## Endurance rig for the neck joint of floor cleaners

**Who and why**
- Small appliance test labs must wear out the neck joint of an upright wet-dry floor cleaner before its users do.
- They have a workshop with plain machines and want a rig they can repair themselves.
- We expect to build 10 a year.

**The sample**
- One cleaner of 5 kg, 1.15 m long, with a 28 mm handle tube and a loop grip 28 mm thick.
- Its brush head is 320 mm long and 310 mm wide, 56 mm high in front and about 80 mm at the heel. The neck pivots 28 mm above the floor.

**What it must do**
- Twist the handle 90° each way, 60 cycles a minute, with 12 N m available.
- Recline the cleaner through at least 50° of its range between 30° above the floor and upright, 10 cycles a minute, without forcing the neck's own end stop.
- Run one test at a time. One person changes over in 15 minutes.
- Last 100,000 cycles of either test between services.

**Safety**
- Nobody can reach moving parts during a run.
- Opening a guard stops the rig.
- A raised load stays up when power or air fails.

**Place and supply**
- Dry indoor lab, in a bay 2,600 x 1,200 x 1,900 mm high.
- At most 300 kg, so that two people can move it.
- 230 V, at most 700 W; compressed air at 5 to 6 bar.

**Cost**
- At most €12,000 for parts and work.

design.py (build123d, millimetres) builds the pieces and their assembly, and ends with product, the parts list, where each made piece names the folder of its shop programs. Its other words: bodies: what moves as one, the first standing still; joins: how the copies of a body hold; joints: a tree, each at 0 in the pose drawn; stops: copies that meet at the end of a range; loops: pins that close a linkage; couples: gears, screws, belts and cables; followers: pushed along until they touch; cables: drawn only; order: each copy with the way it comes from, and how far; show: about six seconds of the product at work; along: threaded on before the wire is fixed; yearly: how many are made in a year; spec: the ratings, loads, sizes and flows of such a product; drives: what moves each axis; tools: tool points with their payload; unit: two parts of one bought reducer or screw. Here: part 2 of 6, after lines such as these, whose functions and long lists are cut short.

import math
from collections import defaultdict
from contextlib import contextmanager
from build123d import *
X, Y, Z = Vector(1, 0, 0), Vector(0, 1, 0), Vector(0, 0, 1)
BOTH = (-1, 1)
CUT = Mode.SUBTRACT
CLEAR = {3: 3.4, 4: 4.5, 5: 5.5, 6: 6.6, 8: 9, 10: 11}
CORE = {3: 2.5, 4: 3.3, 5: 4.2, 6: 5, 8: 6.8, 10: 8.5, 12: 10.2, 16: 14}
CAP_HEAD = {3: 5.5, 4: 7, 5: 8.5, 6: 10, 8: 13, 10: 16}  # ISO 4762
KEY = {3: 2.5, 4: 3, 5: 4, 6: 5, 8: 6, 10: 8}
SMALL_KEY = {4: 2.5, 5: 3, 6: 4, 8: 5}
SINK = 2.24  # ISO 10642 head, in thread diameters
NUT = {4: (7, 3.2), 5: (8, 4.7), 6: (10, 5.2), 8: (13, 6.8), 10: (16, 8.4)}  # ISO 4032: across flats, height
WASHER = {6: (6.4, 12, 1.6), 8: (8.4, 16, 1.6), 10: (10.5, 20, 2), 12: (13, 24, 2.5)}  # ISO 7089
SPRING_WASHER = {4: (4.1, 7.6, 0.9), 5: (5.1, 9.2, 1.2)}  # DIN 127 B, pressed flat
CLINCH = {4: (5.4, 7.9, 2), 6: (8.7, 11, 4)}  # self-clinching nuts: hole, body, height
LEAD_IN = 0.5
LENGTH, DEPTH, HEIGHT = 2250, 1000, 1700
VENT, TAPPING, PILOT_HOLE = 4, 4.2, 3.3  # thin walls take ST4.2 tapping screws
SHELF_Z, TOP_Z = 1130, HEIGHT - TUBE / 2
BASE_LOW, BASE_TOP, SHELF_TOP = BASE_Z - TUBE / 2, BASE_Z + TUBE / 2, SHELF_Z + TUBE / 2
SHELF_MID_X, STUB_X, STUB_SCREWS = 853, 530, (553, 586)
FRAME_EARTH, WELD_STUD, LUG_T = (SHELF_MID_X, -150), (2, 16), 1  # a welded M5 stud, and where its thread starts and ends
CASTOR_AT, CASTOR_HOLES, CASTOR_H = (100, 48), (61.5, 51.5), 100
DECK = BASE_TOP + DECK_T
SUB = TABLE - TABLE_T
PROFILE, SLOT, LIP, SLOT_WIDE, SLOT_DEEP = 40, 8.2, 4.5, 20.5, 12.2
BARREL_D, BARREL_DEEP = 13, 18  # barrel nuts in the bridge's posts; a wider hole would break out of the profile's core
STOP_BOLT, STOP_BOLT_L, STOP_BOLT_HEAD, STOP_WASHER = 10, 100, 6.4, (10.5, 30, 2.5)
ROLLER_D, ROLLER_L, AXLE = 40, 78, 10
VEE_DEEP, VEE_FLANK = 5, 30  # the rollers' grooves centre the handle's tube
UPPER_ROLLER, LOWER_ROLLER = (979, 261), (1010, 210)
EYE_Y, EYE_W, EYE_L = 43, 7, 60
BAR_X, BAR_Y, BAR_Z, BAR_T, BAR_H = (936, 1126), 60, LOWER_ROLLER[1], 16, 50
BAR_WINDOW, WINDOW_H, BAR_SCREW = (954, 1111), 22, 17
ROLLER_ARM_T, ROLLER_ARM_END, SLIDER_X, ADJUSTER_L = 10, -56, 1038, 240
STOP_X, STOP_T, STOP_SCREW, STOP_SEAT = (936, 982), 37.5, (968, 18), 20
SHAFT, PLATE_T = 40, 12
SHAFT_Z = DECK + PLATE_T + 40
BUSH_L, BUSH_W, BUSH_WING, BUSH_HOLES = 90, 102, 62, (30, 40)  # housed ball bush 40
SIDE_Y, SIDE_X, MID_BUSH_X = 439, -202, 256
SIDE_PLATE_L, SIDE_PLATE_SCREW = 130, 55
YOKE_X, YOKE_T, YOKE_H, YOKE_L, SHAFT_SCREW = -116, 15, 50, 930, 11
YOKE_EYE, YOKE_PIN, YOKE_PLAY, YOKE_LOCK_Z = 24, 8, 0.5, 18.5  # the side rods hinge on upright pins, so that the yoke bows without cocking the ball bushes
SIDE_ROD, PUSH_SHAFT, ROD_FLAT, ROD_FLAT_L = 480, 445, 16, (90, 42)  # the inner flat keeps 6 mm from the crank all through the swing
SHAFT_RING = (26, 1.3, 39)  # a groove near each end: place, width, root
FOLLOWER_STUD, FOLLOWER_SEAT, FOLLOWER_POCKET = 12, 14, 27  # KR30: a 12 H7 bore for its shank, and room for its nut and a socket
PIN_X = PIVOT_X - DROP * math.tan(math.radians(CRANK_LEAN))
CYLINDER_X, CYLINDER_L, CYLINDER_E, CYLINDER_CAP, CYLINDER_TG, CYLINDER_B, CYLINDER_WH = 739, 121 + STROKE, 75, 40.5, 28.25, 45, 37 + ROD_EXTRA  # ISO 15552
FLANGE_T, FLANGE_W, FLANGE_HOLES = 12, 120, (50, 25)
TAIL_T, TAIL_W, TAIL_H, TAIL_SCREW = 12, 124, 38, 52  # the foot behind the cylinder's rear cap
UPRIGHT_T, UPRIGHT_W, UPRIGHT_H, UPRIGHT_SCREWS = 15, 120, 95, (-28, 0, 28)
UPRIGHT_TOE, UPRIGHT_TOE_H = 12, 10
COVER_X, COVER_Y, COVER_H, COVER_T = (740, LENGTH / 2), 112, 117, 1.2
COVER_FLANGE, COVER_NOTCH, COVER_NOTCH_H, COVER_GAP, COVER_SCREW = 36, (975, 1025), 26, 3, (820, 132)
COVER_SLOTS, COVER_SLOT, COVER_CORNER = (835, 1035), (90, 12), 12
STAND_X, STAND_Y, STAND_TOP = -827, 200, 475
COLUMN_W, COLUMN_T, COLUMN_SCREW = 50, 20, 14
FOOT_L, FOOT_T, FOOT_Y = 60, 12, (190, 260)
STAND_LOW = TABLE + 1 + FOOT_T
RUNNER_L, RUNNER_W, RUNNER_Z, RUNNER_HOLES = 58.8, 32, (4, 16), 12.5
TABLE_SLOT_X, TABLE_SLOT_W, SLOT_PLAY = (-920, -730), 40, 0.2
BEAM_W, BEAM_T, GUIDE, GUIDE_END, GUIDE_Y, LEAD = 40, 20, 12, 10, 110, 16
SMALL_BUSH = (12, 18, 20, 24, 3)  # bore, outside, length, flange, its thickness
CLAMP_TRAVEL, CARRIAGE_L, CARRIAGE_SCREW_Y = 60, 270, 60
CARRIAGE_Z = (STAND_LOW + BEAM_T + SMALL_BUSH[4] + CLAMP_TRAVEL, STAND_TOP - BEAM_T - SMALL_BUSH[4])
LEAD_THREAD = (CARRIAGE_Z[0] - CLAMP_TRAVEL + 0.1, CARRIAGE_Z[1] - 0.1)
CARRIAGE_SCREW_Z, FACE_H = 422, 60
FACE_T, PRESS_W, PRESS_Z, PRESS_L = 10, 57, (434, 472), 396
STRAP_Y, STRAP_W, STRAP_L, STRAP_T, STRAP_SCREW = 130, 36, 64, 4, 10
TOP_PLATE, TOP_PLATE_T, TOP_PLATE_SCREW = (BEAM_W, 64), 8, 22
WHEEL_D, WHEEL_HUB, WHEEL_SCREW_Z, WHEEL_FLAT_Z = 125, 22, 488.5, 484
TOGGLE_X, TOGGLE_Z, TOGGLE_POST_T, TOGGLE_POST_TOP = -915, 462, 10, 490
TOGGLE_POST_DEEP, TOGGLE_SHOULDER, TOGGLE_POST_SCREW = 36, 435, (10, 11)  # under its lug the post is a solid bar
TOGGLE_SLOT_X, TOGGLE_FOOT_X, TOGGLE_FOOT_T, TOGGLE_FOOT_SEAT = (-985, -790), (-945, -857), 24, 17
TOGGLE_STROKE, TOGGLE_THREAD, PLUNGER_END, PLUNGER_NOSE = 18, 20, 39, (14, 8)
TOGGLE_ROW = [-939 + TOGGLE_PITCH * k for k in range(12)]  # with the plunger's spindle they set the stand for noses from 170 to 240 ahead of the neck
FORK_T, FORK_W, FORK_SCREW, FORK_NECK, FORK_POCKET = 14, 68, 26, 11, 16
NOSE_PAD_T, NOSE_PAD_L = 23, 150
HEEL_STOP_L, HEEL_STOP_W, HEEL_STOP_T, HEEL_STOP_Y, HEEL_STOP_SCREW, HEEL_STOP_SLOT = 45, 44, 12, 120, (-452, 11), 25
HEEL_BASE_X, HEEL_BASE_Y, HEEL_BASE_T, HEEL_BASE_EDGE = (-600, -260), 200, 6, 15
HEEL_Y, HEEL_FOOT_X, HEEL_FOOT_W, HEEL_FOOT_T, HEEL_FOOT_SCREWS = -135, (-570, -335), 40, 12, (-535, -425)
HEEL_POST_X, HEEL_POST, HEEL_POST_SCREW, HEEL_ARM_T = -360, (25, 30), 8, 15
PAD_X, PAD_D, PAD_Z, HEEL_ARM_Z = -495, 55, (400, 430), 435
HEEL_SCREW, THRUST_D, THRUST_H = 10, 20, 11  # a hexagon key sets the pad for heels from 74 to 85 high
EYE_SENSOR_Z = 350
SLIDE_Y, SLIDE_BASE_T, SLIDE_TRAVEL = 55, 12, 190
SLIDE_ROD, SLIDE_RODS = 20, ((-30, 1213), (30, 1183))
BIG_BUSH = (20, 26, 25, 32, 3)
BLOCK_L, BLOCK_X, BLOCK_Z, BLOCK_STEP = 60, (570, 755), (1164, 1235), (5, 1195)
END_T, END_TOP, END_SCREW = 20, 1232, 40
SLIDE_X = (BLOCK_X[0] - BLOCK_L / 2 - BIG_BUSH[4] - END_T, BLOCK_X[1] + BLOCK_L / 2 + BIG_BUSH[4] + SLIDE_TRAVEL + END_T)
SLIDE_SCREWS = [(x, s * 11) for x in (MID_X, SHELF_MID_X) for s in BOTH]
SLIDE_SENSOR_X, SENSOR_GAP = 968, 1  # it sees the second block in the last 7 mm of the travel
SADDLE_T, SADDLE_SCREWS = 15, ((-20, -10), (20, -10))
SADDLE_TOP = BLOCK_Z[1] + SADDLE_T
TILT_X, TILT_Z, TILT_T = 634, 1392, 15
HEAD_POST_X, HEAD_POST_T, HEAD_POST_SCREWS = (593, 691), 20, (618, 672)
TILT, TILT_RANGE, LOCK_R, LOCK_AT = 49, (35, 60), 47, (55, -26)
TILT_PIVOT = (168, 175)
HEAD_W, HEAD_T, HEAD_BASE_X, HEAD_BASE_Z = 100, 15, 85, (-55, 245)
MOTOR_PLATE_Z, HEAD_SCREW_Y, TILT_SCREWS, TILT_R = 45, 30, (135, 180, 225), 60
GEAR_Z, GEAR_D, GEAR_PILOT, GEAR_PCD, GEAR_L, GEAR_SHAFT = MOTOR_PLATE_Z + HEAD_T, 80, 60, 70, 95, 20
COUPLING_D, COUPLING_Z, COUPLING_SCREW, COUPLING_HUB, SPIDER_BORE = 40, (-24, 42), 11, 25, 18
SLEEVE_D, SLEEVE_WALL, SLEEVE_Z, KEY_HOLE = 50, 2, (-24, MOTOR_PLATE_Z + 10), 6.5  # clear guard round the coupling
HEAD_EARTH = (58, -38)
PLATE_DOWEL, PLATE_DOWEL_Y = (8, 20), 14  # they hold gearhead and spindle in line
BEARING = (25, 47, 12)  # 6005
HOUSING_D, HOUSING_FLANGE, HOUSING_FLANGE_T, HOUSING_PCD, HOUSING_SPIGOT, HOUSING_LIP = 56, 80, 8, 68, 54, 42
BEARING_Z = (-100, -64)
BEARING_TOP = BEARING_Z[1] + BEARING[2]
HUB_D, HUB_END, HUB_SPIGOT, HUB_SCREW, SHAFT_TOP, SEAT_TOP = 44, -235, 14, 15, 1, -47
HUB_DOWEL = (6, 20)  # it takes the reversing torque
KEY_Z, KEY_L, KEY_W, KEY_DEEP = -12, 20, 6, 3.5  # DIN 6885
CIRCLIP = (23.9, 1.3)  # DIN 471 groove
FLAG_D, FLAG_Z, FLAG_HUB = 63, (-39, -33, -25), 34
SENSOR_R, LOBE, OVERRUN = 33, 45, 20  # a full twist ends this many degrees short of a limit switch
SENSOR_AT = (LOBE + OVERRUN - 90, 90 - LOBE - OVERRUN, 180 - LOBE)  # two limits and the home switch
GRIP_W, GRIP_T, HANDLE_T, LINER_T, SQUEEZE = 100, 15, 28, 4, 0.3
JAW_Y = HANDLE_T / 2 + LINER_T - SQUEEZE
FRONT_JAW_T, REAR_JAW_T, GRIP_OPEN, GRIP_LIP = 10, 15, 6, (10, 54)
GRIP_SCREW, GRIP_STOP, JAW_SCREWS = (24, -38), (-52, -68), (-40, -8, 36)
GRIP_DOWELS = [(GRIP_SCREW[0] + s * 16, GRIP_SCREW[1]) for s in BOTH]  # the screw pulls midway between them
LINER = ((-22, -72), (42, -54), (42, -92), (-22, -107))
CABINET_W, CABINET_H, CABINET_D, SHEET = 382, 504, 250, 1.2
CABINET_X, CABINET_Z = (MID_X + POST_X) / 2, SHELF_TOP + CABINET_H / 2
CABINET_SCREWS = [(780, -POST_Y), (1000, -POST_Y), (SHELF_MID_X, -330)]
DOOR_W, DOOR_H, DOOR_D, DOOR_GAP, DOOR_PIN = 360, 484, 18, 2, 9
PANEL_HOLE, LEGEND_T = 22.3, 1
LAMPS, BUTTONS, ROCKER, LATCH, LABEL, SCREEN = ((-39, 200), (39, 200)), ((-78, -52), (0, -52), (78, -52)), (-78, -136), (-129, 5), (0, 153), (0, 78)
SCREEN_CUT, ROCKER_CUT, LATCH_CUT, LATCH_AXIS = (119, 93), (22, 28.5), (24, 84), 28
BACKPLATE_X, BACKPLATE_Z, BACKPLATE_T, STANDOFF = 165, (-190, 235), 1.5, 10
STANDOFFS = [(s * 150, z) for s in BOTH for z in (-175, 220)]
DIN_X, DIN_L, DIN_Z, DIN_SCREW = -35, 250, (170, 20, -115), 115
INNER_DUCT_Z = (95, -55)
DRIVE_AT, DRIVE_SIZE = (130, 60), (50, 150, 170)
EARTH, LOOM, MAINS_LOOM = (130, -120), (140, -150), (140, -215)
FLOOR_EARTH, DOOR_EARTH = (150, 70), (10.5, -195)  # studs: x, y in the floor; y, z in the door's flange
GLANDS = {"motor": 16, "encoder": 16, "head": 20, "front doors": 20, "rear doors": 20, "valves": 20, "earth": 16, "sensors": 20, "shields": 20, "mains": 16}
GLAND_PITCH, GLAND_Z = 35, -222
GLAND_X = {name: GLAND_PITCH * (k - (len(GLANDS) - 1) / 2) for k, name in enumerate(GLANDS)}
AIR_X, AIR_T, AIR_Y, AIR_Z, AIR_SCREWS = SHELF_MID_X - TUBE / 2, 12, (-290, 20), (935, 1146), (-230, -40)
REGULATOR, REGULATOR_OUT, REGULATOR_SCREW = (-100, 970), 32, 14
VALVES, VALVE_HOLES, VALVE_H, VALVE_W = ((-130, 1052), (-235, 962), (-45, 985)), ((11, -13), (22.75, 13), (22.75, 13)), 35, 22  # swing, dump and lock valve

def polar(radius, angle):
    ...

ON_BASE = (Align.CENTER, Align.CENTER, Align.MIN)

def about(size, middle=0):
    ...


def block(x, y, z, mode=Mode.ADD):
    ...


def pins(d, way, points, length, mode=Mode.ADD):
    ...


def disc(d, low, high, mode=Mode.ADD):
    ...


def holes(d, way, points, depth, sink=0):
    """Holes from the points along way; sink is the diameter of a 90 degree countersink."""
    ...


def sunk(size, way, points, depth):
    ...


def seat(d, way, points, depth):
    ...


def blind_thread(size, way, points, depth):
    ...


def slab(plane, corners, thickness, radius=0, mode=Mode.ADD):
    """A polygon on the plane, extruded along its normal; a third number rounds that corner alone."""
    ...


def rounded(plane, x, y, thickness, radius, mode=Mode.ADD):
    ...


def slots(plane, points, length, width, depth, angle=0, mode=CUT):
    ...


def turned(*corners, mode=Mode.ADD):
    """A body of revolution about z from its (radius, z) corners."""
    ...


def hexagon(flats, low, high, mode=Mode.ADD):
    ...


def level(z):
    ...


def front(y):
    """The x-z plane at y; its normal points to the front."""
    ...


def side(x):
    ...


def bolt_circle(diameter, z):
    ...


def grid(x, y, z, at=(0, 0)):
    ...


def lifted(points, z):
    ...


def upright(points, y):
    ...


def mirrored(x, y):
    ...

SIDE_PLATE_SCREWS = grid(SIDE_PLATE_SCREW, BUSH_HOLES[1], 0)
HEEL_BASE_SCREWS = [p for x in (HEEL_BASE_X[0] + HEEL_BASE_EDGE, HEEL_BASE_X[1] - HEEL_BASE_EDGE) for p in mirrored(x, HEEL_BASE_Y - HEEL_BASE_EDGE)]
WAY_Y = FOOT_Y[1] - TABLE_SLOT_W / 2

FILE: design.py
def make_upper_roller_arm():
    near, far = about(BAR_T, BAR_Y)
    low, (under, top), x = BAR_Z - BAR_H / 2, about(WINDOW_H, UPPER_ROLLER[1]), BAR_X[0] - ROLLER_ARM_T
    with BuildPart() as arm:
        slab(side(x), [(near, low), (far, low), (far, top), (ROLLER_ARM_END, top), (ROLLER_ARM_END, under), (near, under, 6)], ROLLER_ARM_T)
        holes(CLEAR[6], X, [(x, s * EYE_Y, UPPER_ROLLER[1]) for s in BOTH], ROLLER_ARM_T)
        holes(CLEAR[5], X, [(x, BAR_Y, BAR_Z + s * BAR_SCREW) for s in BOTH], ROLLER_ARM_T)
        holes(CLEAR[8], X, [(x, BAR_Y, BAR_Z)], ROLLER_ARM_T)
    return arm.part


def make_lower_roller_arm():
    with BuildPart() as arm:  # it slides in the bar's window
        block((SLIDER_X, SLIDER_X + ROLLER_ARM_T), (ROLLER_ARM_END, BAR_Y + BAR_T / 2 + 2), about(WINDOW_H - 0.2, BAR_Z))
        holes(CLEAR[6], X, [(SLIDER_X, s * EYE_Y, BAR_Z) for s in BOTH], ROLLER_ARM_T)
        holes(8, X, [(SLIDER_X, BAR_Y, BAR_Z)], ROLLER_ARM_T)
    return arm.part


def make_handle_stop():
    y = BAR_Y - BAR_T / 2 - STOP_T
    bolts = [(STOP_SCREW[0], y, BAR_Z + s * STOP_SCREW[1]) for s in BOTH]
    with BuildPart() as stop:  # it meets the handle's tube when that lies between the rollers' grooves
        rounded(front(y + STOP_T), STOP_X, about(BAR_H, BAR_Z), STOP_T, 4)
        holes(CLEAR[4], Y, bolts, STOP_T)
        holes(CAP_HEAD[4] + 1, Y, bolts, STOP_T - STOP_SEAT)
    return stop.part


def make_roller():
    bore, r, end, vee = AXLE / 2 + 0.1, ROLLER_D / 2, ROLLER_L / 2, VEE_DEEP / math.tan(math.radians(VEE_FLANK))
    with BuildPart() as roller:
        turned((bore, -end), (r - 2, -end), (r, 2 - end), (r, -vee), (r - VEE_DEEP, 0), (r, vee), (r, end - 2), (r - 2, end), (bore, end))
    return roller.part


def make_roller_axle():
    shoulder, end, r, c = EYE_Y - EYE_W / 2, EYE_Y + EYE_W / 2 + 1, 2.99, LEAD_IN
    half = [(0, end), (r - c, end), (r, end - c), (r, shoulder), (AXLE / 2 - c, shoulder), (AXLE / 2, shoulder - c)]
    with BuildPart() as axle:
        turned(*half, *[(radius, -z) for radius, z in reversed(half)])
    return axle.part


# ---------------------------------------------------------------- linkage and cylinder mount


def plain_shaft(d, length, c=1):
    turned((0, 0), (d / 2 - c, 0), (d / 2, c), (d / 2, length - c), (d / 2 - c, length), (0, length))


def make_push_shaft():
    with BuildPart() as shaft:
        plain_shaft(SHAFT, PUSH_SHAFT)
        end, width, root = SHAFT_RING
        for z in (end, PUSH_SHAFT - end - width):
            turned((root / 2, z), (SHAFT, z), (SHAFT, z + width), (root / 2, z + width), mode=CUT)
        blind_thread(8, Z, [(s * SHAFT_SCREW, 0, 0) for s in BOTH], 19)
        holes(16, -Z, [(0, 0, PUSH_SHAFT)], 26)  # M16 x 1.5 for the floating joint
        holes(14.5, -Z, [(0, 0, PUSH_SHAFT)], 31)
    return shaft.part


def make_side_rod():
    r, spigot, c = SHAFT / 2, (YOKE_EYE - YOKE_PLAY) / 2, LEAD_IN
    with BuildPart() as rod:
        turned((0, -YOKE_T), (spigot - c, -YOKE_T), (spigot, c - YOKE_T), (spigot, YOKE_PLAY), (r - 1, YOKE_PLAY), (r, YOKE_PLAY + 1), (r, SIDE_ROD - 1), (r - 1, SIDE_ROD), (0, SIDE_ROD))
        holes(YOKE_PIN + 0.03, -X, [(r, 0, -YOKE_T / 2)], SHAFT)
        for s, length in zip(BOTH, ROD_FLAT_L):
            block(about(SHAFT), (s * ROD_FLAT, s * SHAFT), (SIDE_ROD - length, SIDE_ROD), CUT)
        holes(FOLLOWER_STUD, Y, [(0, -ROD_FLAT, YOKE_X - PIN_X)], 2 * ROD_FLAT)
        holes(FOLLOWER_POCKET, Y, [(0, FOLLOWER_SEAT - ROD_FLAT, YOKE_X - PIN_X)], SHAFT)
    return rod.part


def make_yoke():
    with BuildPart() as yoke:
        block((0, YOKE_T), about(YOKE_L), about(YOKE_H))
        holes(CLEAR[8], X, [(0, s * SHAFT_SCREW, 0) for s in BOTH], YOKE_T)
        seat(YOKE_EYE, X, [(0, s * SIDE_Y, 0) for s in BOTH], YOKE_T)
        seat(YOKE_PIN, -Z, lifted(mirrored(YOKE_T / 2, SIDE_Y), YOKE_H / 2), YOKE_H)
        for s in BOTH:
            holes(5, Y * -s, [(YOKE_T / 2, s * YOKE_L / 2, YOKE_LOCK_Z)], YOKE_L / 2 - SIDE_Y - 2)  # set screws keep the pins in
    return yoke.part


def make_bush_plate():
    with BuildPart() as plate:
        rounded(level(0), about(SIDE_PLATE_L), about(BUSH_W), PLATE_T, 3)
        holes(8, Z, grid(*BUSH_HOLES, 0), PLATE_T)
        holes(CLEAR[6], Z, SIDE_PLATE_SCREWS, PLATE_T)
    return plate.part


def make_bush_riser():
    with BuildPart() as plate:
        rounded(level(0), about(BUSH_L), about(BUSH_W), PLATE_T, 3)
        holes(CLEAR[8], Z, grid(*BUSH_HOLES, 0), PLATE_T)
    return plate.part


def make_cylinder_upright():
    low = DECK - SHAFT_Z
    with BuildPart() as plate:
        a, b = about(UPRIGHT_W)
        slab(side(0), [(a, low), (b, low), (b, low + UPRIGHT_H, 8), (a, low + UPRIGHT_H, 8)], UPRIGHT_T)
        block((UPRIGHT_T, UPRIGHT_T + UPRIGHT_TOE), (a, b), (low, low + UPRIGHT_TOE_H))
        seat(CYLINDER_B + 2, X, [(0, 0, 0)], UPRIGHT_T)
        holes(CLEAR[8], X, [(0, y, z) for y, z, _ in grid(*FLANGE_HOLES, 0)], UPRIGHT_T)
        blind_thread(8, Z, [(UPRIGHT_T / 2, y, low) for y in UPRIGHT_SCREWS], 19)
    return plate.part


def make_cylinder_flange():
    with BuildPart() as flange:  # ISO 15552 front flange MF1, bore 63
        rounded(level(0), about(CYLINDER_E), about(FLANGE_W), FLANGE_T, 4)
        seat(CYLINDER_B + 0.1, -Z, [(0, 0, FLANGE_T)], FLANGE_T)
        holes(CLEAR[8], -Z, grid(CYLINDER_TG, CYLINDER_TG, FLANGE_T), FLANGE_T)
        holes(14, -Z, grid(CYLINDER_TG, CYLINDER_TG, FLANGE_T), 8.5)
        holes(8, -Z, grid(*reversed(FLANGE_HOLES), FLANGE_T), FLANGE_T)
    return flange.part


def make_cylinder_foot():
    low, (a, b), notch = DECK - SHAFT_Z, about(TAIL_W), CYLINDER_TG - 10
    top, floor = low + TAIL_H, -CYLINDER_B / 2 - 2
    with BuildPart() as foot:  # the notch clears the rear collar
        slab(side(0), [(a, low), (b, low), (b, top), (notch, top), (notch, floor, 7), (-notch, floor, 7), (-notch, top), (a, top)], TAIL_T)
        sunk(8, -X, [(TAIL_T, s * CYLINDER_TG, -CYLINDER_TG) for s in BOTH], TAIL_T)
        holes(CLEAR[6], -Z, lifted(mirrored(TAIL_T / 2, TAIL_SCREW), top), TAIL_H)
    return foot.part


def make_cylinder_cover():
    y, h, t, foot = COVER_Y, COVER_H, COVER_T, COVER_Y + COVER_FLANGE
    outside = [(foot, 0), (foot, t), (y, t, t), (y, h, 2 * t)]
    inside = [(y - t, h - t, t), (y - t, 0, 2 * t)]
    with BuildPart() as cover:
        slab(side(COVER_X[0]), outside + [(-c[0], *c[1:]) for c in outside[::-1] + inside[::-1]] + inside, COVER_X[1] - COVER_X[0])
        block(COVER_NOTCH, about(3 * foot), (0, COVER_NOTCH_H), CUT)  # hoses and leads pass here
        block((COVER_NOTCH[1], COVER_X[1]), about(3 * foot), (0, COVER_GAP), CUT)
        fillet(cover.edges().filter_by(Axis.Z).filter_by(lambda e: abs(e.center().Y) > foot - t), COVER_CORNER)
        slots(level(h - t), [(x, 0) for x in COVER_SLOTS], *COVER_SLOT, t)  # sight slots
        holes(CLEAR[5], Z, lifted(mirrored(*COVER_SCREW), 0), t)
    return cover.part


# ---------------------------------------------------------------- brush clamp and heel pad

COLUMN_Y = STAND_Y + COLUMN_T / 2
BEAM_Z = (STAND_LOW + BEAM_T / 2, STAND_TOP - BEAM_T / 2)
FACE_X, WHEEL_Z = COLUMN_W / 2, STAND_TOP + TOP_PLATE_T + 1


def make_clamp_foot():
    low, seat_z = STAND_LOW - FOOT_T, SUB + RUNNER_Z[1]
    with BuildPart() as foot:
        block(about(FOOT_L), FOOT_Y, (low, STAND_LOW))
        block(about(FOOT_L), (WAY_Y - RUNNER_W / 2, FOOT_Y[1]), (low, seat_z), CUT)  # the step lines it up on its carriage
        holes(CLEAR[3], Z, grid(RUNNER_HOLES, RUNNER_HOLES, seat_z, (0, WAY_Y)), STAND_LOW - seat_z)
        sunk(6, Z, [(s * COLUMN_SCREW, COLUMN_Y, low) for s in BOTH], FOOT_T)
    return foot.part


def make_clamp_column():
    with BuildPart() as column:
        block(about(COLUMN_W), about(COLUMN_T, COLUMN_Y), (STAND_LOW, STAND_TOP))
        blind_thread(6, Z, [(s * COLUMN_SCREW, COLUMN_Y, STAND_LOW) for s in BOTH], 16)
        holes(CLEAR[8], -Y, [(0, STAND_Y + COLUMN_T, z) for z in BEAM_Z], COLUMN_T)
        holes(14, -Y, [(0, STAND_Y + COLUMN_T, z) for z in BEAM_Z], 9)
    return column.part


def make_clamp_beam():
    with BuildPart() as beam:
        block(about(BEAM_W), about(2 * STAND_Y), about(BEAM_T))
        seat(SMALL_BUSH[1], -Z, [(0, 0, BEAM_T / 2)], BEAM_T)
        seat(GUIDE_END, -Z, lifted(mirrored(0, GUIDE_Y), BEAM_T / 2), BEAM_T)
        for s in BOTH:
            blind_thread(8, Y * -s, [(0, s * STAND_Y, 0)], 18)
        holes(6, -Z, lifted(mirrored(0, TOP_PLATE_SCREW), BEAM_T / 2), BEAM_T)
        blind_thread(5, X, lifted(mirrored(-BEAM_W / 2, FORK_SCREW), 0), 13)
    return beam.part


def make_top_plate():
    with BuildPart() as plate:
        rounded(level(0), *map(about, TOP_PLATE), TOP_PLATE_T, 4)
        disc(GUIDE + 1, 0, TOP_PLATE_T, CUT)
        sunk(6, -Z, lifted(mirrored(0, TOP_PLATE_SCREW), TOP_PLATE_T), TOP_PLATE_T)
    return plate.part


def make_plunger_fork():
    face, low = -BEAM_W / 2, STAND_TOP - BEAM_T
    with BuildPart() as fork:  # it drops over the plunger and clamps its nose to the beam
        block((face - FORK_T, face), about(FORK_W), (low, STAND_TOP))
        for width, depth in ((FORK_NECK, FORK_T), (FORK_POCKET, PLUNGER_NOSE[1])):
            slots(side(face - depth), [(0, TOGGLE_Z - BEAM_T / 2)], BEAM_T + width, width, depth, 90)
        holes(CLEAR[5], -X, lifted(mirrored(face, FORK_SCREW), BEAM_Z[1]), FORK_T)
    return fork.part


def make_nose_pad():
    with BuildPart() as pad:
        block((0, NOSE_PAD_T), about(NOSE_PAD_L), about(BEAM_T))
    return pad.part


def make_heel_stop():
    with BuildPart() as stop:
        rounded(level(0), (0, HEEL_STOP_L), about(HEEL_STOP_W), HEEL_STOP_T, 3)
        slots(level(0), mirrored(HEEL_STOP_L / 2, HEEL_STOP_SCREW[1]), HEEL_STOP_SLOT + 7, 7, HEEL_STOP_T)
    return stop.part


def make_clamp_guide():
    end, r, c = (STAND_TOP - STAND_LOW) / 2, GUIDE_END / 2 - 0.01, LEAD_IN
    half = [(0, end), (r - c, end), (r, end - c), (r, end - BEAM_T), (GUIDE / 2 - 0.3, end - BEAM_T), (GUIDE / 2, end - BEAM_T - 0.3)]
    with BuildPart() as rod:  # its shoulders stand between the beams
        turned(*half, *[(radius, -z) for radius, z in reversed(half)])
    return rod.part


def make_lead_screw():
    low, high = LEAD_THREAD
    r, c, start, end = GUIDE / 2 - 0.01, LEAD_IN, STAND_LOW + 4, WHEEL_Z + WHEEL_HUB
    with BuildPart() as screw:  # M16 x 2
        turned((0, start), (r - c, start), (r, start + c), (r, low), (LEAD / 2 - 1.2, low), (LEAD / 2, low + 1.2), (LEAD / 2, high - 1.2), (LEAD / 2 - 1.2, high),
               (r, high), (r, end - c), (r - c, end), (0, end))
        block((r - 1, LEAD), about(LEAD), (WHEEL_FLAT_Z, end), CUT)  # flat for the handwheel's set screw
    return screw.part


def make_clamp_carriage():
    low, high = CARRIAGE_Z
    with BuildPart() as carriage:
        block((-BEAM_W / 2, FACE_X), about(CARRIAGE_L), CARRIAGE_Z)
        holes(LEAD, -Z, [(0, 0, high)], high - low)
        seat(SMALL_BUSH[1], -Z, lifted(mirrored(0, GUIDE_Y), high), high - low)
        blind_thread(6, -X, [(FACE_X, s * CARRIAGE_SCREW_Y, CARRIAGE_SCREW_Z) for s in BOTH], 14)
    return carriage.part


STRAP_SCREWS = [(FACE_X + FACE_T / 2, i * STRAP_Y + j * STRAP_SCREW, PRESS_Z[1]) for i in BOTH for j in BOTH]


def make_clamp_face():
    with BuildPart() as plate:
        block((FACE_X, FACE_X + FACE_T), about(PRESS_L), (PRESS_Z[1] - FACE_H, PRESS_Z[1]))
        holes(CLEAR[6], X, [(FACE_X, s * CARRIAGE_SCREW_Y, CARRIAGE_SCREW_Z) for s in BOTH], FACE_T)
        blind_thread(5, -Z, STRAP_SCREWS, 15)
    return plate.part


def make_pressure_bar():
    with BuildPart() as bar:
        block((0, PRESS_W), about(PRESS_L), PRESS_Z)
    return bar.part


def make_clamp_strap():
    with BuildPart() as strap:
        rounded(level(0), (-3, STRAP_L), about(STRAP_W), STRAP_T, 2)
        holes(CLEAR[5], Z, lifted(mirrored(FACE_T / 2, STRAP_SCREW), 0), STRAP_T)
    return strap.part


TOGGLE_W, TOGGLE_SEAT = TABLE_SLOT_W - 2 * SLOT_PLAY, SUB + TOGGLE_FOOT_T
TOGGLE_POST_SCREWS = [p[:2] for p in grid(*TOGGLE_POST_SCREW, 0, (TOGGLE_X + TOGGLE_POST_DEEP / 2, 0))]
TOGGLE_FOOT_SCREWS = [(TOGGLE_ROW[k], 0) for k in (1, 6)]  # one on each side of the post


def make_toggle_foot():
    with BuildPart() as foot:
        block(TOGGLE_FOOT_X, about(TOGGLE_W), (SUB, TOGGLE_SEAT))
        holes(CLEAR[6], -Z, lifted(TOGGLE_FOOT_SCREWS, TOGGLE_SEAT), TOGGLE_FOOT_T)
        holes(CAP_HEAD[6] + 1, -Z, lifted(TOGGLE_FOOT_SCREWS, TOGGLE_SEAT), TOGGLE_FOOT_T - TOGGLE_FOOT_SEAT)
        sunk(6, Z, lifted(TOGGLE_POST_SCREWS, SUB), TOGGLE_FOOT_T)
    return foot.part


def make_toggle_post():
    a, b = about(TOGGLE_W)
    with BuildPart() as post:
        slab(side(TOGGLE_X), [(a, TOGGLE_SEAT), (b, TOGGLE_SEAT), (b, TOGGLE_POST_TOP, 12), (a, TOGGLE_POST_TOP, 12)], TOGGLE_POST_T)
        block((TOGGLE_X, TOGGLE_X + TOGGLE_POST_DEEP), (a, b), (TOGGLE_SEAT, TOGGLE_SHOULDER))
        blind_thread(6, Z, lifted(TOGGLE_POST_SCREWS, TOGGLE_SEAT), 18)
        holes(16.5, X, [(TOGGLE_X, 0, TOGGLE_Z)], TOGGLE_POST_T)
    return post.part


HEEL_LOW = DECK + HEEL_BASE_T
HEEL_POST_SCREWS = mirrored(HEEL_POST_X, HEEL_POST_SCREW)


def make_heel_base():
    with BuildPart() as plate:
        rounded(level(0), HEEL_BASE_X, about(2 * HEEL_BASE_Y), HEEL_BASE_T, 3)
        holes(CLEAR[6], Z, lifted(HEEL_BASE_SCREWS, 0), HEEL_BASE_T)
        holes(6, Z, [(x, HEEL_Y, 0) for x in HEEL_FOOT_SCREWS], HEEL_BASE_T)
    return plate.part


def make_heel_foot():
    with BuildPart() as foot:
        block(HEEL_FOOT_X, about(HEEL_FOOT_W), (HEEL_LOW, HEEL_LOW + HEEL_FOOT_T))
        slots(level(HEEL_LOW), [(x, 0) for x in HEEL_FOOT_SCREWS], 50, 7, HEEL_FOOT_T)
        sunk(6, Z, lifted(HEEL_POST_SCREWS, HEEL_LOW), HEEL_FOOT_T)
    return foot.part


def make_heel_post():
    low = HEEL_LOW + HEEL_FOOT_T
    with BuildPart() as post:
        block(about(HEEL_POST[0], HEEL_POST_X), about(HEEL_POST[1]), (low, HEEL_ARM_Z))
        blind_thread(6, Z, lifted(HEEL_POST_SCREWS, low), 16)
        blind_thread(6, -Z, lifted(HEEL_POST_SCREWS, HEEL_ARM_Z), 14)
        holes(12, X, [(HEEL_POST_X - HEEL_POST[0] / 2, 0, EYE_SENSOR_Z)], HEEL_POST[0])  # M12 x 1
    return post.part


def make_heel_arm():
    a, b = about(HEEL_POST[1])
    right = HEEL_POST_X + HEEL_POST[0] / 2
    with BuildPart() as arm:
        slab(level(HEEL_ARM_Z), [(PAD_X + a, a, 12), (right, a), (right, b), (PAD_X + a, b, 12)], HEEL_ARM_T)
        holes(CLEAR[6], Z, lifted(HEEL_POST_SCREWS, HEEL_ARM_Z), HEEL_ARM_T)
        holes(HEEL_SCREW, Z, [(PAD_X, 0, HEEL_ARM_Z)], HEEL_ARM_T)
    return arm.part


def make_heel_pad():
    r, h = PAD_D / 2, PAD_Z[1] - PAD_Z[0]
    with BuildPart() as pad:
        turned((0, 0), (r - 2, 0), (r, 2), (r, h - 1), (r - 1, h), (0, h))
        disc(THRUST_D, h - THRUST_H, h, CUT)
    return pad.part


# ---------------------------------------------------------------- head slide

SLIDE_LOW = SHELF_TOP + SLIDE_BASE_T
END_X = (SLIDE_X[0] + END_T / 2, SLIDE_X[1] - END_T / 2)
SENSOR_HOLES = [(SENSOR_R + 20, s * 5.5) for s in BOTH]
SLIDE_SENSOR = Pos(SLIDE_SENSOR_X, BLOCK_STEP[0] - SENSOR_GAP + SENSOR_R, SLIDE_LOW) * Rot(0, 0, -90)
SADDLE_HOLES = [(x + dx, y) for x in BLOCK_X for dx, y in SADDLE_SCREWS]
LOCKS = [(TILT_X + x, TILT_Z + z) for x, z in (polar(LOCK_R, a) for a in LOCK_AT)]


def make_slide_base():
    with BuildPart() as base:
        block(SLIDE_X, about(2 * SLIDE_Y), (SHELF_TOP, SLIDE_LOW))
        holes(5, -Z, lifted(SLIDE_SCREWS + [(x, 0) for x in STUB_SCREWS], SLIDE_LOW), SLIDE_BASE_T)
        holes(3, -Z, [(SLIDE_SENSOR * Pos(p)).position for p in SENSOR_HOLES], SLIDE_BASE_T)
        sunk(6, Z, [(x, s * END_SCREW, SHELF_TOP) for x in END_X for s in BOTH], SLIDE_BASE_T)
    return base.part


def make_slide_end():
    with BuildPart() as end:
        block(about(END_T), about(2 * SLIDE_Y), (SLIDE_LOW, END_TOP))
        seat(SLIDE_ROD + 0.02, X, [(-END_T / 2, y, z) for y, z in SLIDE_RODS], END_T)
        blind_thread(6, Z, lifted(mirrored(0, END_SCREW), SLIDE_LOW), 11)
        for y, z in SLIDE_RODS:
            s = math.copysign(1, y)
            holes(6, Y * -s, [(0, s * SLIDE_Y, z)], SLIDE_Y - abs(y) - SLIDE_ROD / 2 + 2)  # set screws
    return end.part


def make_slide_rod():
    with BuildPart() as rod:
        plain_shaft(SLIDE_ROD, SLIDE_X[1] - SLIDE_X[0])
    return rod.part


def make_slide_block():
    (low, high), (y, z) = BLOCK_Z, BLOCK_STEP
    with BuildPart() as slider:
        slab(side(-BLOCK_L / 2), [(y, low), (SLIDE_Y, low), (SLIDE_Y, high), (-SLIDE_Y, high), (-SLIDE_Y, z), (y, z, 8)], BLOCK_L)
        seat(BIG_BUSH[1], X, [(-BLOCK_L / 2, *at) for at in SLIDE_RODS], BLOCK_L)
        blind_thread(8, -Z, lifted(SADDLE_SCREWS, high), 19)
        holes(6, -Y, [(0, SLIDE_Y, SLIDE_RODS[1][1])], SLIDE_Y - SLIDE_RODS[1][0] - BIG_BUSH[1] / 2 + 2)  # locking knob
    return slider.part

def make_saddle():
    with BuildPart() as saddle:
        block((BLOCK_X[0] - BLOCK_L / 2, BLOCK_X[1] + BLOCK_L / 2), about(2 * SLIDE_Y), (BLOCK_Z[1], SADDLE_TOP))
        sunk(8, -Z, lifted(SADDLE_HOLES, SADDLE_TOP), SADDLE_T)
        holes(CLEAR[8], -Z, [(x, HEAD_POST_T / 2, SADDLE_TOP) for x in HEAD_POST_SCREWS], SADDLE_T)
    return saddle.part


def make_head_post():
    left, right = HEAD_POST_X
    with BuildPart() as post:
        slab(front(HEAD_POST_T), [(left, SADDLE_TOP), (right, SADDLE_TOP), (right, TILT_Z + 53, 40), (TILT_X - 4, TILT_Z + 53, 10), (left, TILT_Z + 8, 10)], HEAD_POST_T)
        holes(8, Y, upright([(TILT_X, TILT_Z), *LOCKS], 0), HEAD_POST_T)
        blind_thread(8, Z, [(x, HEAD_POST_T / 2, SADDLE_TOP) for x in HEAD_POST_SCREWS], 19)
    return post.part


# ---------------------------------------------------------------- twist head

HEAD_UNDER = HEAD_BASE_X + HEAD_T
BEARING_PLATE_Z = HEAD_BASE_Z[0]
PLATE_DOWELS = [p for z in (BEARING_PLATE_Z, MOTOR_PLATE_Z) for p in lifted(mirrored(HEAD_BASE_X, PLATE_DOWEL_Y), z + HEAD_T / 2)]


def make_tilt_plate():
    x, z = TILT_PIVOT
    first, last = LOCK_AT[1] - TILT_RANGE[1] + 90, LOCK_AT[0] - TILT_RANGE[0] + 90  # the slot's ends stop the tilt
    with BuildPart() as plate:
        slab(front(0), [(HEAD_UNDER, z - TILT_R), (x + TILT_R, z - TILT_R, TILT_R - 2), (x + TILT_R, HEAD_BASE_Z[1], 20), (HEAD_UNDER, HEAD_BASE_Z[1])], TILT_T)
        with BuildSketch(front(0)) as slot:
            with BuildLine(mode=Mode.PRIVATE) as path:
                CenterArc(TILT_PIVOT, LOCK_R, first, last - first)
            SlotArc(path.line.edge(), 8.4)
        extrude(slot.sketch, amount=TILT_T, mode=CUT)
        seat(10.03, Y, [(x, -TILT_T, z)], TILT_T)
        blind_thread(6, X, [(HEAD_UNDER, -TILT_T / 2, z) for z in TILT_SCREWS], 14)
    return plate.part


def make_head_base():
    with BuildPart() as base:
        block((HEAD_BASE_X, HEAD_UNDER), about(HEAD_W), HEAD_BASE_Z)
        sunk(6, X, [(HEAD_BASE_X, -TILT_T / 2, z) for z in TILT_SCREWS], HEAD_T)
        holes(CLEAR[6], X, [(HEAD_BASE_X, s * HEAD_SCREW_Y, z + HEAD_T / 2) for z in (BEARING_PLATE_Z, MOTOR_PLATE_Z) for s in BOTH], HEAD_T)
        seat(PLATE_DOWEL[0], X, PLATE_DOWELS, HEAD_T)
    return base.part


def head_plate(z, reach):
    a, b = about(HEAD_W)
    slab(level(z), [(-reach, a, 6), (HEAD_BASE_X, a), (HEAD_BASE_X, b), (-reach, b, 6)], HEAD_T)
    blind_thread(6, -X, lifted(mirrored(HEAD_BASE_X, HEAD_SCREW_Y), z + HEAD_T / 2), 14)
    seat(PLATE_DOWEL[0], -X, lifted(mirrored(HEAD_BASE_X, PLATE_DOWEL_Y), z + HEAD_T / 2), PLATE_DOWEL[1] / 2 + 2)


def make_motor_plate():
    with BuildPart() as plate:
        head_plate(MOTOR_PLATE_Z, 50)
        seat(GEAR_PILOT + 0.02, -Z, [(0, 0, GEAR_Z)], 4)
        disc(SLEEVE_D + 0.2, MOTOR_PLATE_Z, GEAR_Z, CUT)
        holes(4, -Z, [(*HEAD_EARTH, GEAR_Z)], HEAD_T)
        holes(CLEAR[6], Z, bolt_circle(GEAR_PCD, MOTOR_PLATE_Z), HEAD_T)
    return plate.part


COUPLING_SCREWS = (COUPLING_Z[0] + COUPLING_SCREW, COUPLING_Z[1] - COUPLING_SCREW)


def make_coupling_guard():
    with BuildPart() as sleeve:
        disc(SLEEVE_D, *SLEEVE_Z)
        disc(SLEEVE_D - 2 * SLEEVE_WALL, *SLEEVE_Z, CUT)
        holes(KEY_HOLE, Y, [(0, -SLEEVE_D / 2, z) for z in COUPLING_SCREWS], SLEEVE_D / 2)  # for the set screws and their key
    return sleeve.part


def make_bearing_plate():
    with BuildPart() as plate:
        head_plate(BEARING_PLATE_Z, 58)
        holes(HOUSING_LIP, Z, [(0, 0, BEARING_PLATE_Z)], HEAD_T)  # its rim keeps the upper bearing in
        seat(HOUSING_SPIGOT + 0.02, Z, [(0, 0, BEARING_PLATE_Z)], BEARING_TOP - BEARING_PLATE_Z)
        holes(5, Z, bolt_circle(HOUSING_PCD, BEARING_PLATE_Z), HEAD_T)
        holes(3, Z, [(Rot(0, 0, a) * Pos(*p, BEARING_PLATE_Z)).position for a in SENSOR_AT for p in SENSOR_HOLES], HEAD_T)
    return plate.part


def make_bearing_housing():
    low, flange, top, c = BEARING_Z[0] - 3, BEARING_PLATE_Z - HOUSING_FLANGE_T, BEARING_TOP - 0.3, LEAD_IN  # the upper bearing stands proud of the spigot
    bore, spigot, body, rim = BEARING[1] / 2, HOUSING_SPIGOT / 2 - 0.01, HOUSING_D / 2, HOUSING_FLANGE / 2
    with BuildPart() as housing:
        turned((HOUSING_LIP / 2, low), (body - 1, low), (body, low + 1), (body, flange), (rim, flange), (rim, BEARING_PLATE_Z), (spigot, BEARING_PLATE_Z), (spigot, top - c),
               (spigot - c, top), (bore + c, top), (bore, top - c), (bore, BEARING_Z[0]), (HOUSING_LIP / 2, BEARING_Z[0]))
        holes(CLEAR[5], Z, bolt_circle(HOUSING_PCD, flange), HOUSING_FLANGE_T)
    return housing.part


def make_outer_spacer():
    with BuildPart() as spacer:
        disc(BEARING[1] - 0.2, BEARING_Z[0] + BEARING[2], BEARING_Z[1])
        disc(HOUSING_LIP, *BEARING_Z, CUT)
    return spacer.part


def make_inner_spacer():
    with BuildPart() as spacer:
        disc(30, BEARING_Z[0] + BEARING[2], BEARING_Z[1])
        disc(BEARING[0] + 0.2, *BEARING_Z, CUT)
    return spacer.part


def make_output_shaft():
    hub, spigot, journal, end, c = HUB_D / 2, HUB_SPIGOT / 2 - 0.01, BEARING[0] / 2 + 0.005, GEAR_SHAFT / 2 - 0.01, LEAD_IN
    with BuildPart() as shaft:  # the journal is k6
        turned((0, HUB_END - 3), (spigot - c, HUB_END - 3), (spigot, HUB_END - 3 + c), (spigot, HUB_END), (hub - c, HUB_END), (hub, HUB_END + c), (hub, BEARING_Z[0] - 6),
               (hub - 1, BEARING_Z[0] - 5), (15, BEARING_Z[0] - 5), (15, BEARING_Z[0]), (journal, BEARING_Z[0]),
               (journal, BEARING_TOP), (CIRCLIP[0] / 2, BEARING_TOP), (CIRCLIP[0] / 2, BEARING_TOP + CIRCLIP[1]), (journal, BEARING_TOP + CIRCLIP[1]),
               (journal, SEAT_TOP - c), (journal - c, SEAT_TOP), (end, SEAT_TOP), (end, SHAFT_TOP - c), (end - c, SHAFT_TOP), (0, SHAFT_TOP))
        slots(side(GEAR_SHAFT / 2 - KEY_DEEP), [(0, KEY_Z)], KEY_L, KEY_W, KEY_W, 90)
        blind_thread(6, Z, [(s * HUB_SCREW, 0, HUB_END) for s in BOTH], 14)
        seat(HUB_DOWEL[0], Z, [(0, HUB_SCREW, HUB_END)], HUB_DOWEL[1] / 2 + 2)
        with Locations((0, HUB_SCREW, HUB_END + HUB_DOWEL[1] / 2 + 2)):
            Cone(2.85, 0.35, 1.5, align=ON_BASE, mode=CUT)  # the drill's point
    return shaft.part


FLAG_SCREW_Z = (FLAG_Z[1] + FLAG_Z[2]) / 2


def make_flag_disc():
    with BuildPart() as flag:
        disc(FLAG_HUB, FLAG_Z[0], FLAG_Z[2])
        with BuildSketch(level(FLAG_Z[0])) as lobe:  # the lobe's edge stands at the home switch, and reaches a limit switch at 110 degrees of twist
            Circle(FLAG_D / 2)
            Polygon((0, 0), polar(FLAG_D, 180 - LOBE), (-FLAG_D, 0), polar(FLAG_D, 180 + LOBE), align=None, mode=Mode.INTERSECT)
            Circle(FLAG_HUB / 2 + 3)
            fillet(lobe.vertices().group_by(lambda v: round(v.center().length))[0].filter_by(lambda v: v.X < 0), 4)
        extrude(amount=FLAG_Z[1] - FLAG_Z[0])
        seat(GEAR_SHAFT, -Z, [(0, 0, FLAG_Z[2])], FLAG_Z[2] - FLAG_Z[0])
        holes(4, Y, [(0, -FLAG_HUB / 2, FLAG_SCREW_Z)], FLAG_HUB / 2 - GEAR_SHAFT / 2 + 1)
    return flag.part


# ---------------------------------------------------------------- grip

LIP_Y = JAW_Y + REAR_JAW_T + GRIP_OPEN


def make_grip_base():
    back = LIP_Y + GRIP_LIP[0]
    with BuildPart() as base:
        block(about(GRIP_W), (-JAW_Y, back), (-GRIP_T, 0))
        block(about(GRIP_W), (LIP_Y, back), (-GRIP_LIP[1], 0))  # the lip bears the dowels and stops the jaw
        holes(HUB_SPIGOT, -Z, [(0, 0, 0)], GRIP_T)
        holes(HUB_DOWEL[0], -Z, [(0, HUB_SCREW, 0)], GRIP_T)
        sunk(6, Z, [(s * HUB_SCREW, 0, -GRIP_T) for s in BOTH], GRIP_T)
        blind_thread(5, Y, [(x, -JAW_Y, -GRIP_T / 2) for x in JAW_SCREWS], 13)
        holes(8.2, -Y, upright(GRIP_DOWELS, back), GRIP_LIP[0])
        holes(CLEAR[6], -Y, upright([GRIP_SCREW], back), GRIP_LIP[0])
    return base.part


def make_front_jaw():
    a, b = about(GRIP_W)
    with BuildPart() as jaw:
        slab(front(-JAW_Y), [(a, 0, 2), (b, 0, 2), (b, -50, 4), (38, -58, 6), (38, -90, 4), (-22, -104, 4), (-36, -80, 6), (-62, -78, 6), (-62, -58, 6), (a, -50, 6)], FRONT_JAW_T)
        slots(front(-JAW_Y), [(-35, -33)], 36, 9, FRONT_JAW_T, 90)  # sight slot
        face = -JAW_Y - FRONT_JAW_T
        holes(CLEAR[5], Y, [(x, face, -GRIP_T / 2) for x in JAW_SCREWS], FRONT_JAW_T)
        holes(8, Y, upright(GRIP_DOWELS, face), FRONT_JAW_T)
        holes(6.1, Y, upright([GRIP_SCREW], face), FRONT_JAW_T)
        holes(6, Y, upright([GRIP_STOP], face), FRONT_JAW_T)
    return jaw.part


def make_rear_jaw():
    with BuildPart() as jaw:
        slab(front(JAW_Y + REAR_JAW_T), [(-30, -GRIP_T - 1), (GRIP_W / 2, -GRIP_T - 1), (GRIP_W / 2, -86), (-22, -104), (-30, -90)], REAR_JAW_T, 4)
        seat(8.1, Y, upright(GRIP_DOWELS, JAW_Y), REAR_JAW_T)
        holes(6, Y, upright([GRIP_SCREW], JAW_Y), REAR_JAW_T)
    return jaw.part


def make_jaw_liner():
    with BuildPart() as liner:
        slab(front(LINER_T / 2), LINER, LINER_T, 3)
    return liner.part


# ---------------------------------------------------------------- cabinet

CABINET_IN = CABINET_H / 2 - SHEET
CLINCH_NUTS = [(x - CABINET_X, y + DEPTH / 2) for x, y in CABINET_SCREWS]
PIN_AT = (DOOR_W / 2 - DOOR_PIN, DOOR_PIN)
PIN_BLOCK_T = 8
DIN_SCREWS = [(DIN_X + s * DIN_SCREW, z) for z in DIN_Z for s in BOTH]
DUCT_SCREWS = [(DIN_X + s * DIN_SCREW, z) for z in INNER_DUCT_Z for s in BOTH]
DRIVE_SCREWS = [(DRIVE_AT[0], DRIVE_AT[1] + s * (DRIVE_SIZE[2] / 2 + 6)) for s in BOTH]
BACKPLATE_NUTS = DIN_SCREWS + DUCT_SCREWS + DRIVE_SCREWS + [EARTH]


def make_cabinet_back():
    x, t = CABINET_W / 2, SHEET
    half = [(x - t, CABINET_D - t, t), (x - t, t), (x, t), (x, CABINET_D, 2 * t)]
    with BuildPart() as back:
        slab(level(-CABINET_IN), half + [(-c[0], *c[1:]) for c in reversed(half)], 2 * CABINET_IN)
        holes(7.1, -Y, upright(STANDOFFS, CABINET_D), t)
        for name, size in GLANDS.items():
            holes(size + 0.2, -Y, [(GLAND_X[name], CABINET_D, GLAND_Z)], t)
    return back.part


def cabinet_lid():
    a, b = about(CABINET_W)
    slab(level(0), [(a, SHEET), (b, SHEET), (b, CABINET_D, 2 * SHEET), (a, CABINET_D, 2 * SHEET)], SHEET)
    holes(CLEAR[5], Z, [(*PIN_AT, 0)], SHEET)


def make_cabinet_roof():
    with BuildPart() as roof:
        cabinet_lid()
    return roof.part


def make_cabinet_floor():
    with BuildPart() as floor:
        cabinet_lid()
        holes(CLINCH[6][0], Z, lifted(CLINCH_NUTS, 0), SHEET)
        holes(4, Z, [(*FLOOR_EARTH, 0)], SHEET)
    return floor.part


def make_cabinet_face():
    with BuildPart() as face:
        block(about(CABINET_W), (0, SHEET), about(CABINET_H))
        rounded(front(SHEET), about(DOOR_W + 2 * DOOR_GAP), about(DOOR_H + 2 * DOOR_GAP), SHEET, 1, CUT)
    return face.part


def make_pin_block():
    with BuildPart() as lug:
        block(about(30), about(15), (0, PIN_BLOCK_T))
        holes(5, Z, [(0, 0, 0)], PIN_BLOCK_T)
    return lug.part


STRIKE_T, STRIKE_W = 3, 26


def make_cabinet_strike():
    with BuildPart() as strike:
        block((0, STRIKE_W), (0, STRIKE_T), about(60))
    return strike.part


def make_cabinet_door():
    t, r = SHEET, 2 * SHEET
    with BuildPart() as door:
        for plane, across, along in ((level(r - DOOR_H / 2), DOOR_W, DOOR_H), (Plane(origin=(r - DOOR_W / 2, 0, 0), x_dir=-Z, z_dir=X), DOOR_H, DOOR_W)):
            half = [(across / 2 - t, t, t), (across / 2 - t, DOOR_D), (across / 2, DOOR_D), (across / 2, 0, r)]
            slab(plane, half + [(-c[0], *c[1:]) for c in reversed(half)], along - 2 * r)
        holes(PANEL_HOLE, Y, upright(LAMPS + BUTTONS, 0), t)
        for (x, z), (w, h) in ((SCREEN, SCREEN_CUT), (ROCKER, ROCKER_CUT), (LATCH, LATCH_CUT)):
            block(about(w, x), (0, t), about(h, z), CUT)
        for s in BOTH:
            holes(5.4, Z * -s, [(*PIN_AT, s * DOOR_H / 2)], t)
        holes(4, -X, [(DOOR_W / 2, *DOOR_EARTH)], t)
    return door.part


def make_backplate():
    with BuildPart() as plate:
        rounded(front(BACKPLATE_T), about(2 * BACKPLATE_X), BACKPLATE_Z, BACKPLATE_T, 4)
        holes(CLEAR[5], Y, upright(STANDOFFS, 0), BACKPLATE_T)
        holes(CLINCH[4][0], Y, upright(BACKPLATE_NUTS, 0), BACKPLATE_T)
    return plate.part


def make_legend_plate():
    with BuildPart() as plate:
        slab(level(0), [(-15, -15, 14), (15, -15, 14), (15, 31, 1.5), (-15, 31, 1.5)], LEGEND_T)
        disc(PANEL_HOLE, 0, LEGEND_T, CUT)
    return plate.part


def make_name_plate():
    with BuildPart() as plate:
        rounded(level(0), about(118), about(31), LEGEND_T, 1.5)
    return plate.part


REGULATOR_SCREWS = [(REGULATOR[0] + s * REGULATOR_SCREW, REGULATOR[1]) for s in BOTH]
VALVE_SCREWS = [(y + s * dy, z + dz) for (y, z), (dy, dz) in zip(VALVES, VALVE_HOLES) for s in BOTH]


def make_air_plate():
    with BuildPart() as plate:
        rounded(side(0), AIR_Y, AIR_Z, AIR_T, 3)
        holes(CLEAR[5], X, [(0, y, SHELF_Z) for y in AIR_SCREWS], AIR_T)
        holes(CLEAR[4], X, [(0, *p) for p in REGULATOR_SCREWS + VALVE_SCREWS], AIR_T)
    return plate.part


# ---------------------------------------------------------------- standard fasteners

BUTTON_HEAD = {4: (7.6, 2.2), 5: (9.5, 2.75), 6: (10.5, 3.3), 8: (14, 4.4)}  # ISO 7380
THIN_NUT = {6: (10, 3), 12: (18, 6), 16: (24, 8), 20: (30, 10)}  # ISO 4035
LOCK_NUT = {5: 6.2, 6: 7, 8: 9.2, 10: 11.4}  # ISO 7040
HAMMER_L, HAMMER_W, HAMMER_T, HAMMER_NECK = 19, 7.8, 5, 2.2
THUMB_HEAD, THUMB_H = 24, 15


def make_cap_screw(d, length):
    r = CAP_HEAD[d] / 2
    with BuildPart() as screw:
        turned((0, -length), (d / 2, -length), (d / 2, 0), (r, 0), (r, 0.9 * d), (r - 0.1 * d, d), (0, d))
        hexagon(KEY[d], 0.45 * d, d, CUT)
    return screw.part


def make_countersunk_screw(d, length):
    r = SINK * d / 2
    with BuildPart() as screw:
        turned((0, -length), (d / 2, -length), (d / 2, d / 2 - r), (r, 0), (0, 0))
        hexagon(SMALL_KEY[d], -0.45 * d, 0, CUT)
    return screw.part


def make_button_screw(d, length):
    r, h = BUTTON_HEAD[d][0] / 2, BUTTON_HEAD[d][1]
    with BuildPart() as screw:
        turned((0, -length), (d / 2, -length), (d / 2, 0), (r, 0), (r, 0.2 * h), (0.8 * r, 0.7 * h), (0.55 * r, h), (0, h))
        hexagon(SMALL_KEY[d], 0.3 * h, h, CUT)
    return screw.part


def make_tapping_screw(length):
    r, head = TAPPING / 2, SINK * 2
    with BuildPart() as screw:  # ST4.2, countersunk
        turned((0, -length), (0.4, -length), (r, 3.4 - length), (r, r - head), (head, 0), (0, 0))
        hexagon(SMALL_KEY[4], -1.8, 0, CUT)
    return screw.part


def make_catch_screw():
    with BuildPart() as screw:  # ST4.2 x 13
        turned((0, -13), (0.4, -13), (TAPPING / 2, -9.64), (TAPPING / 2, 0), (4, 0), (4, 2), (2.6, 3.5), (0, 3.5))
    return screw.part


def make_set_screw(d, length):
    with BuildPart() as screw:
        turned((0, -length), (0.4 * d, -length), (d / 2, 0.1 * d - length), (d / 2, 0), (0, 0))
        hexagon(d / 2, -0.5 * d, 0, CUT)
    return screw.part


def make_dowel(d, length):
    with BuildPart() as pin:
        plain_shaft(d, length, d / 10)
    return pin.part


def hex_nut(d, flats, height):
    hexagon(flats, 0, height)
    disc(d, 0, height, CUT)


def make_nut(d):
    with BuildPart() as nut:
        hex_nut(d, *NUT[d])
    return nut.part


def make_thin_nut(d):
    with BuildPart() as nut:
        hex_nut(d, *THIN_NUT[d])
    return nut.part


def make_lock_nut(d):
    with BuildPart() as nut:
        disc(0.9 * NUT[d][0], 0, LOCK_NUT[d])
        hex_nut(d, *NUT[d])
        disc(d, 0, LOCK_NUT[d], CUT)
    return nut.part


def ring(bore, outside, low, high):
    turned((bore / 2, low), (outside / 2, low), (outside / 2, high), (bore / 2, high))


def stepped(*steps, start=0):
    """A solid of revolution from its (diameter, top) steps."""
    for d, top in steps:
        disc(d, start, top)
        start = top


def make_washer(d):
    with BuildPart() as washer:
        ring(*WASHER[d][:2], 0, WASHER[d][2])
    return washer.part


def make_spring_washer(d):
    bore, outside, t = SPRING_WASHER[d]
    with BuildPart() as washer:
        ring(bore, outside, 0, t)
        block((0, outside), about(0.4), (0, t), CUT)
    return washer.part


def make_large_washer():
    hole, d, t = STOP_WASHER
    with BuildPart() as washer:  # ISO 7093: it bridges the post's slot
        disc(d, 0, t)
        fillet(washer.edges().sort_by(Axis.Z)[-1], 0.2 * t)
        disc(hole, 0, t, CUT)
    return washer.part


def make_clinch_nut(d):
    shank, body, height = CLINCH[d]
    with BuildPart() as nut:
        stepped((shank, 0), (body, height), start=-0.9)
        disc(d, -1, height, CUT)
    return nut.part


def make_earth_stud():
    with BuildPart() as stud:  # self-clinching, M4 x 8
        disc(4, 0, 8)
    return stud.part


def make_weld_stud():
    with BuildPart() as stud:  # ISO 13918 PT
        stepped((6.5, 1), (4.5, WELD_STUD[0]), (5, WELD_STUD[1]))
    return stud.part


def make_yoke_pin():
    with BuildPart() as pin:  # ISO 8735, tapped for a puller
        plain_shaft(YOKE_PIN, YOKE_H, 0.8)
        holes(CORE[5], Z, [(0, 0, 0)], 10)
    return pin.part


def make_standoff():
    with BuildPart() as standoff:
        ring(5, 7.1, 0, STANDOFF)
    return standoff.part


def make_hammer_nut():
    a, w, r = HAMMER_L / 2, HAMMER_W / 2, 0.45 * HAMMER_W
    with BuildPart() as nut:  # two corners are round, so that it turns one way
        slab(side(-w), [(-a, 0), (-a, -HAMMER_T / 2), (HAMMER_T / 2 - a, -HAMMER_T), (a - HAMMER_T / 2, -HAMMER_T), (a, -HAMMER_T / 2), (a, 0)], HAMMER_W)
        slab(level(-HAMMER_T), [(-w, -a, r), (w, -a), (w, a, r), (-w, a)], HAMMER_T, mode=Mode.INTERSECT)
        slab(level(0), [(-w, -w, r), (w, -w), (w, w, r), (-w, w)], HAMMER_NECK)
        disc(6, -HAMMER_T, HAMMER_NECK, CUT)
    return nut.part


def knurl(d, low, high, grooves):
    with Locations((0, 0, low)), PolarLocations(d / 2, grooves):
        Box(0.7, 0.7, high - low, rotation=(0, 0, 45), align=ON_BASE, mode=CUT)


def make_thumb_screw(length):
    with BuildPart() as screw:
        stepped((6, 0), (THUMB_HEAD / 2, THUMB_H - 5), (THUMB_HEAD, THUMB_H), start=-length)
        knurl(THUMB_HEAD, THUMB_H - 5, THUMB_H, 36)
    return screw.part


def make_adjusting_screw():
    with BuildPart() as screw:
        stepped((8, 0), (30, 20), start=-ADJUSTER_L)
        chamfer(screw.edges().group_by(Axis.Z)[-1], 2)
        knurl(30, 0, 18, 36)
    return screw.part


def make_shoulder_screw(length):
    with BuildPart() as screw:  # ISO 7379, shoulder 10
        stepped((8, -2.8), (6.25, 0), (10, length), (16, length + 7), start=-13)
        hexagon(5, length + 3, length + 7, CUT)
    return screw.part


def make_barrel_nut():
    with BuildPart() as nut:
        disc(BARREL_D, *about(PROFILE))
        holes(8, X, [(-BARREL_D / 2, 0, 0)], BARREL_D)
    return nut.part


HEEL_SCREW_L = HEEL_ARM_Z + HEEL_ARM_T - PAD_Z[1]


def make_heel_screw():
    with BuildPart() as screw:  # its thrust pad swivels
        stepped((THRUST_D - 0.1, 0), (HEEL_SCREW, HEEL_SCREW_L), start=-THRUST_H)
        hexagon(HEEL_SCREW / 2, HEEL_SCREW_L - 6, HEEL_SCREW_L, CUT)
    return screw.part


def make_eye_bolt():
    with BuildPart() as bolt:  # DIN 444
        disc(6, -EYE_L, 0)
        pins(14, Y, [(0, -EYE_W / 2, 0)], EYE_W)
        holes(6, Y, [(0, -EYE_W / 2, 0)], EYE_W)
    return bolt.part


def make_star_knob():
    with BuildPart() as knob:  # DIN 6336
        stepped((6, 0), (12, 10), (32, 21), start=-20)
        holes(11, Z, [(*polar(18, 360 * k / 7), 10) for k in range(7)], 11)
    return knob.part


def make_circlip():
    with BuildPart() as clip:  # DIN 471
        pins(28.7, Z, [(0, 0.6, 0)], 1.2)
        block(about(12.2), (-15.4, -8), (0, 1.2))
        disc(CIRCLIP[0], 0, 1.2, CUT)
        block(about(4.2), (-17, 0), (0, 1.2), CUT)
        holes(2, Z, [(s * 4.1, -13.7, 0) for s in BOTH], 1.2)
    return clip.part


def make_key():
    with BuildPart() as key:  # DIN 6885 A
        slots(level(0), [(0, 0)], KEY_L, KEY_W, KEY_W, mode=Mode.ADD)
    return key.part


# ---------------------------------------------------------------- bought fittings of frame, guards and profiles

FOOT_H, PLUG_H = 28, 5


def make_castor_fork():
    axle = (-30, 37.5 - CASTOR_H)
    with BuildPart() as fork:
        rounded(level(-2.5), about(77), about(67), 2.5, 6)
        holes(8.2, -Z, grid(CASTOR_HOLES[0] / 2, CASTOR_HOLES[1] / 2, 0), 2.5)
        disc(56, -16, -2.5)
        for y in (-16, 18.5):
            slab(front(y), [(-20, -16), (20, -16), (axle[0] + 8, axle[1] - 10, 8), (axle[0] - 14, axle[1] - 6, 8)], 2.5)
        pins(8, Y, [(axle[0], -22, axle[1])], 44)
    return fork.part
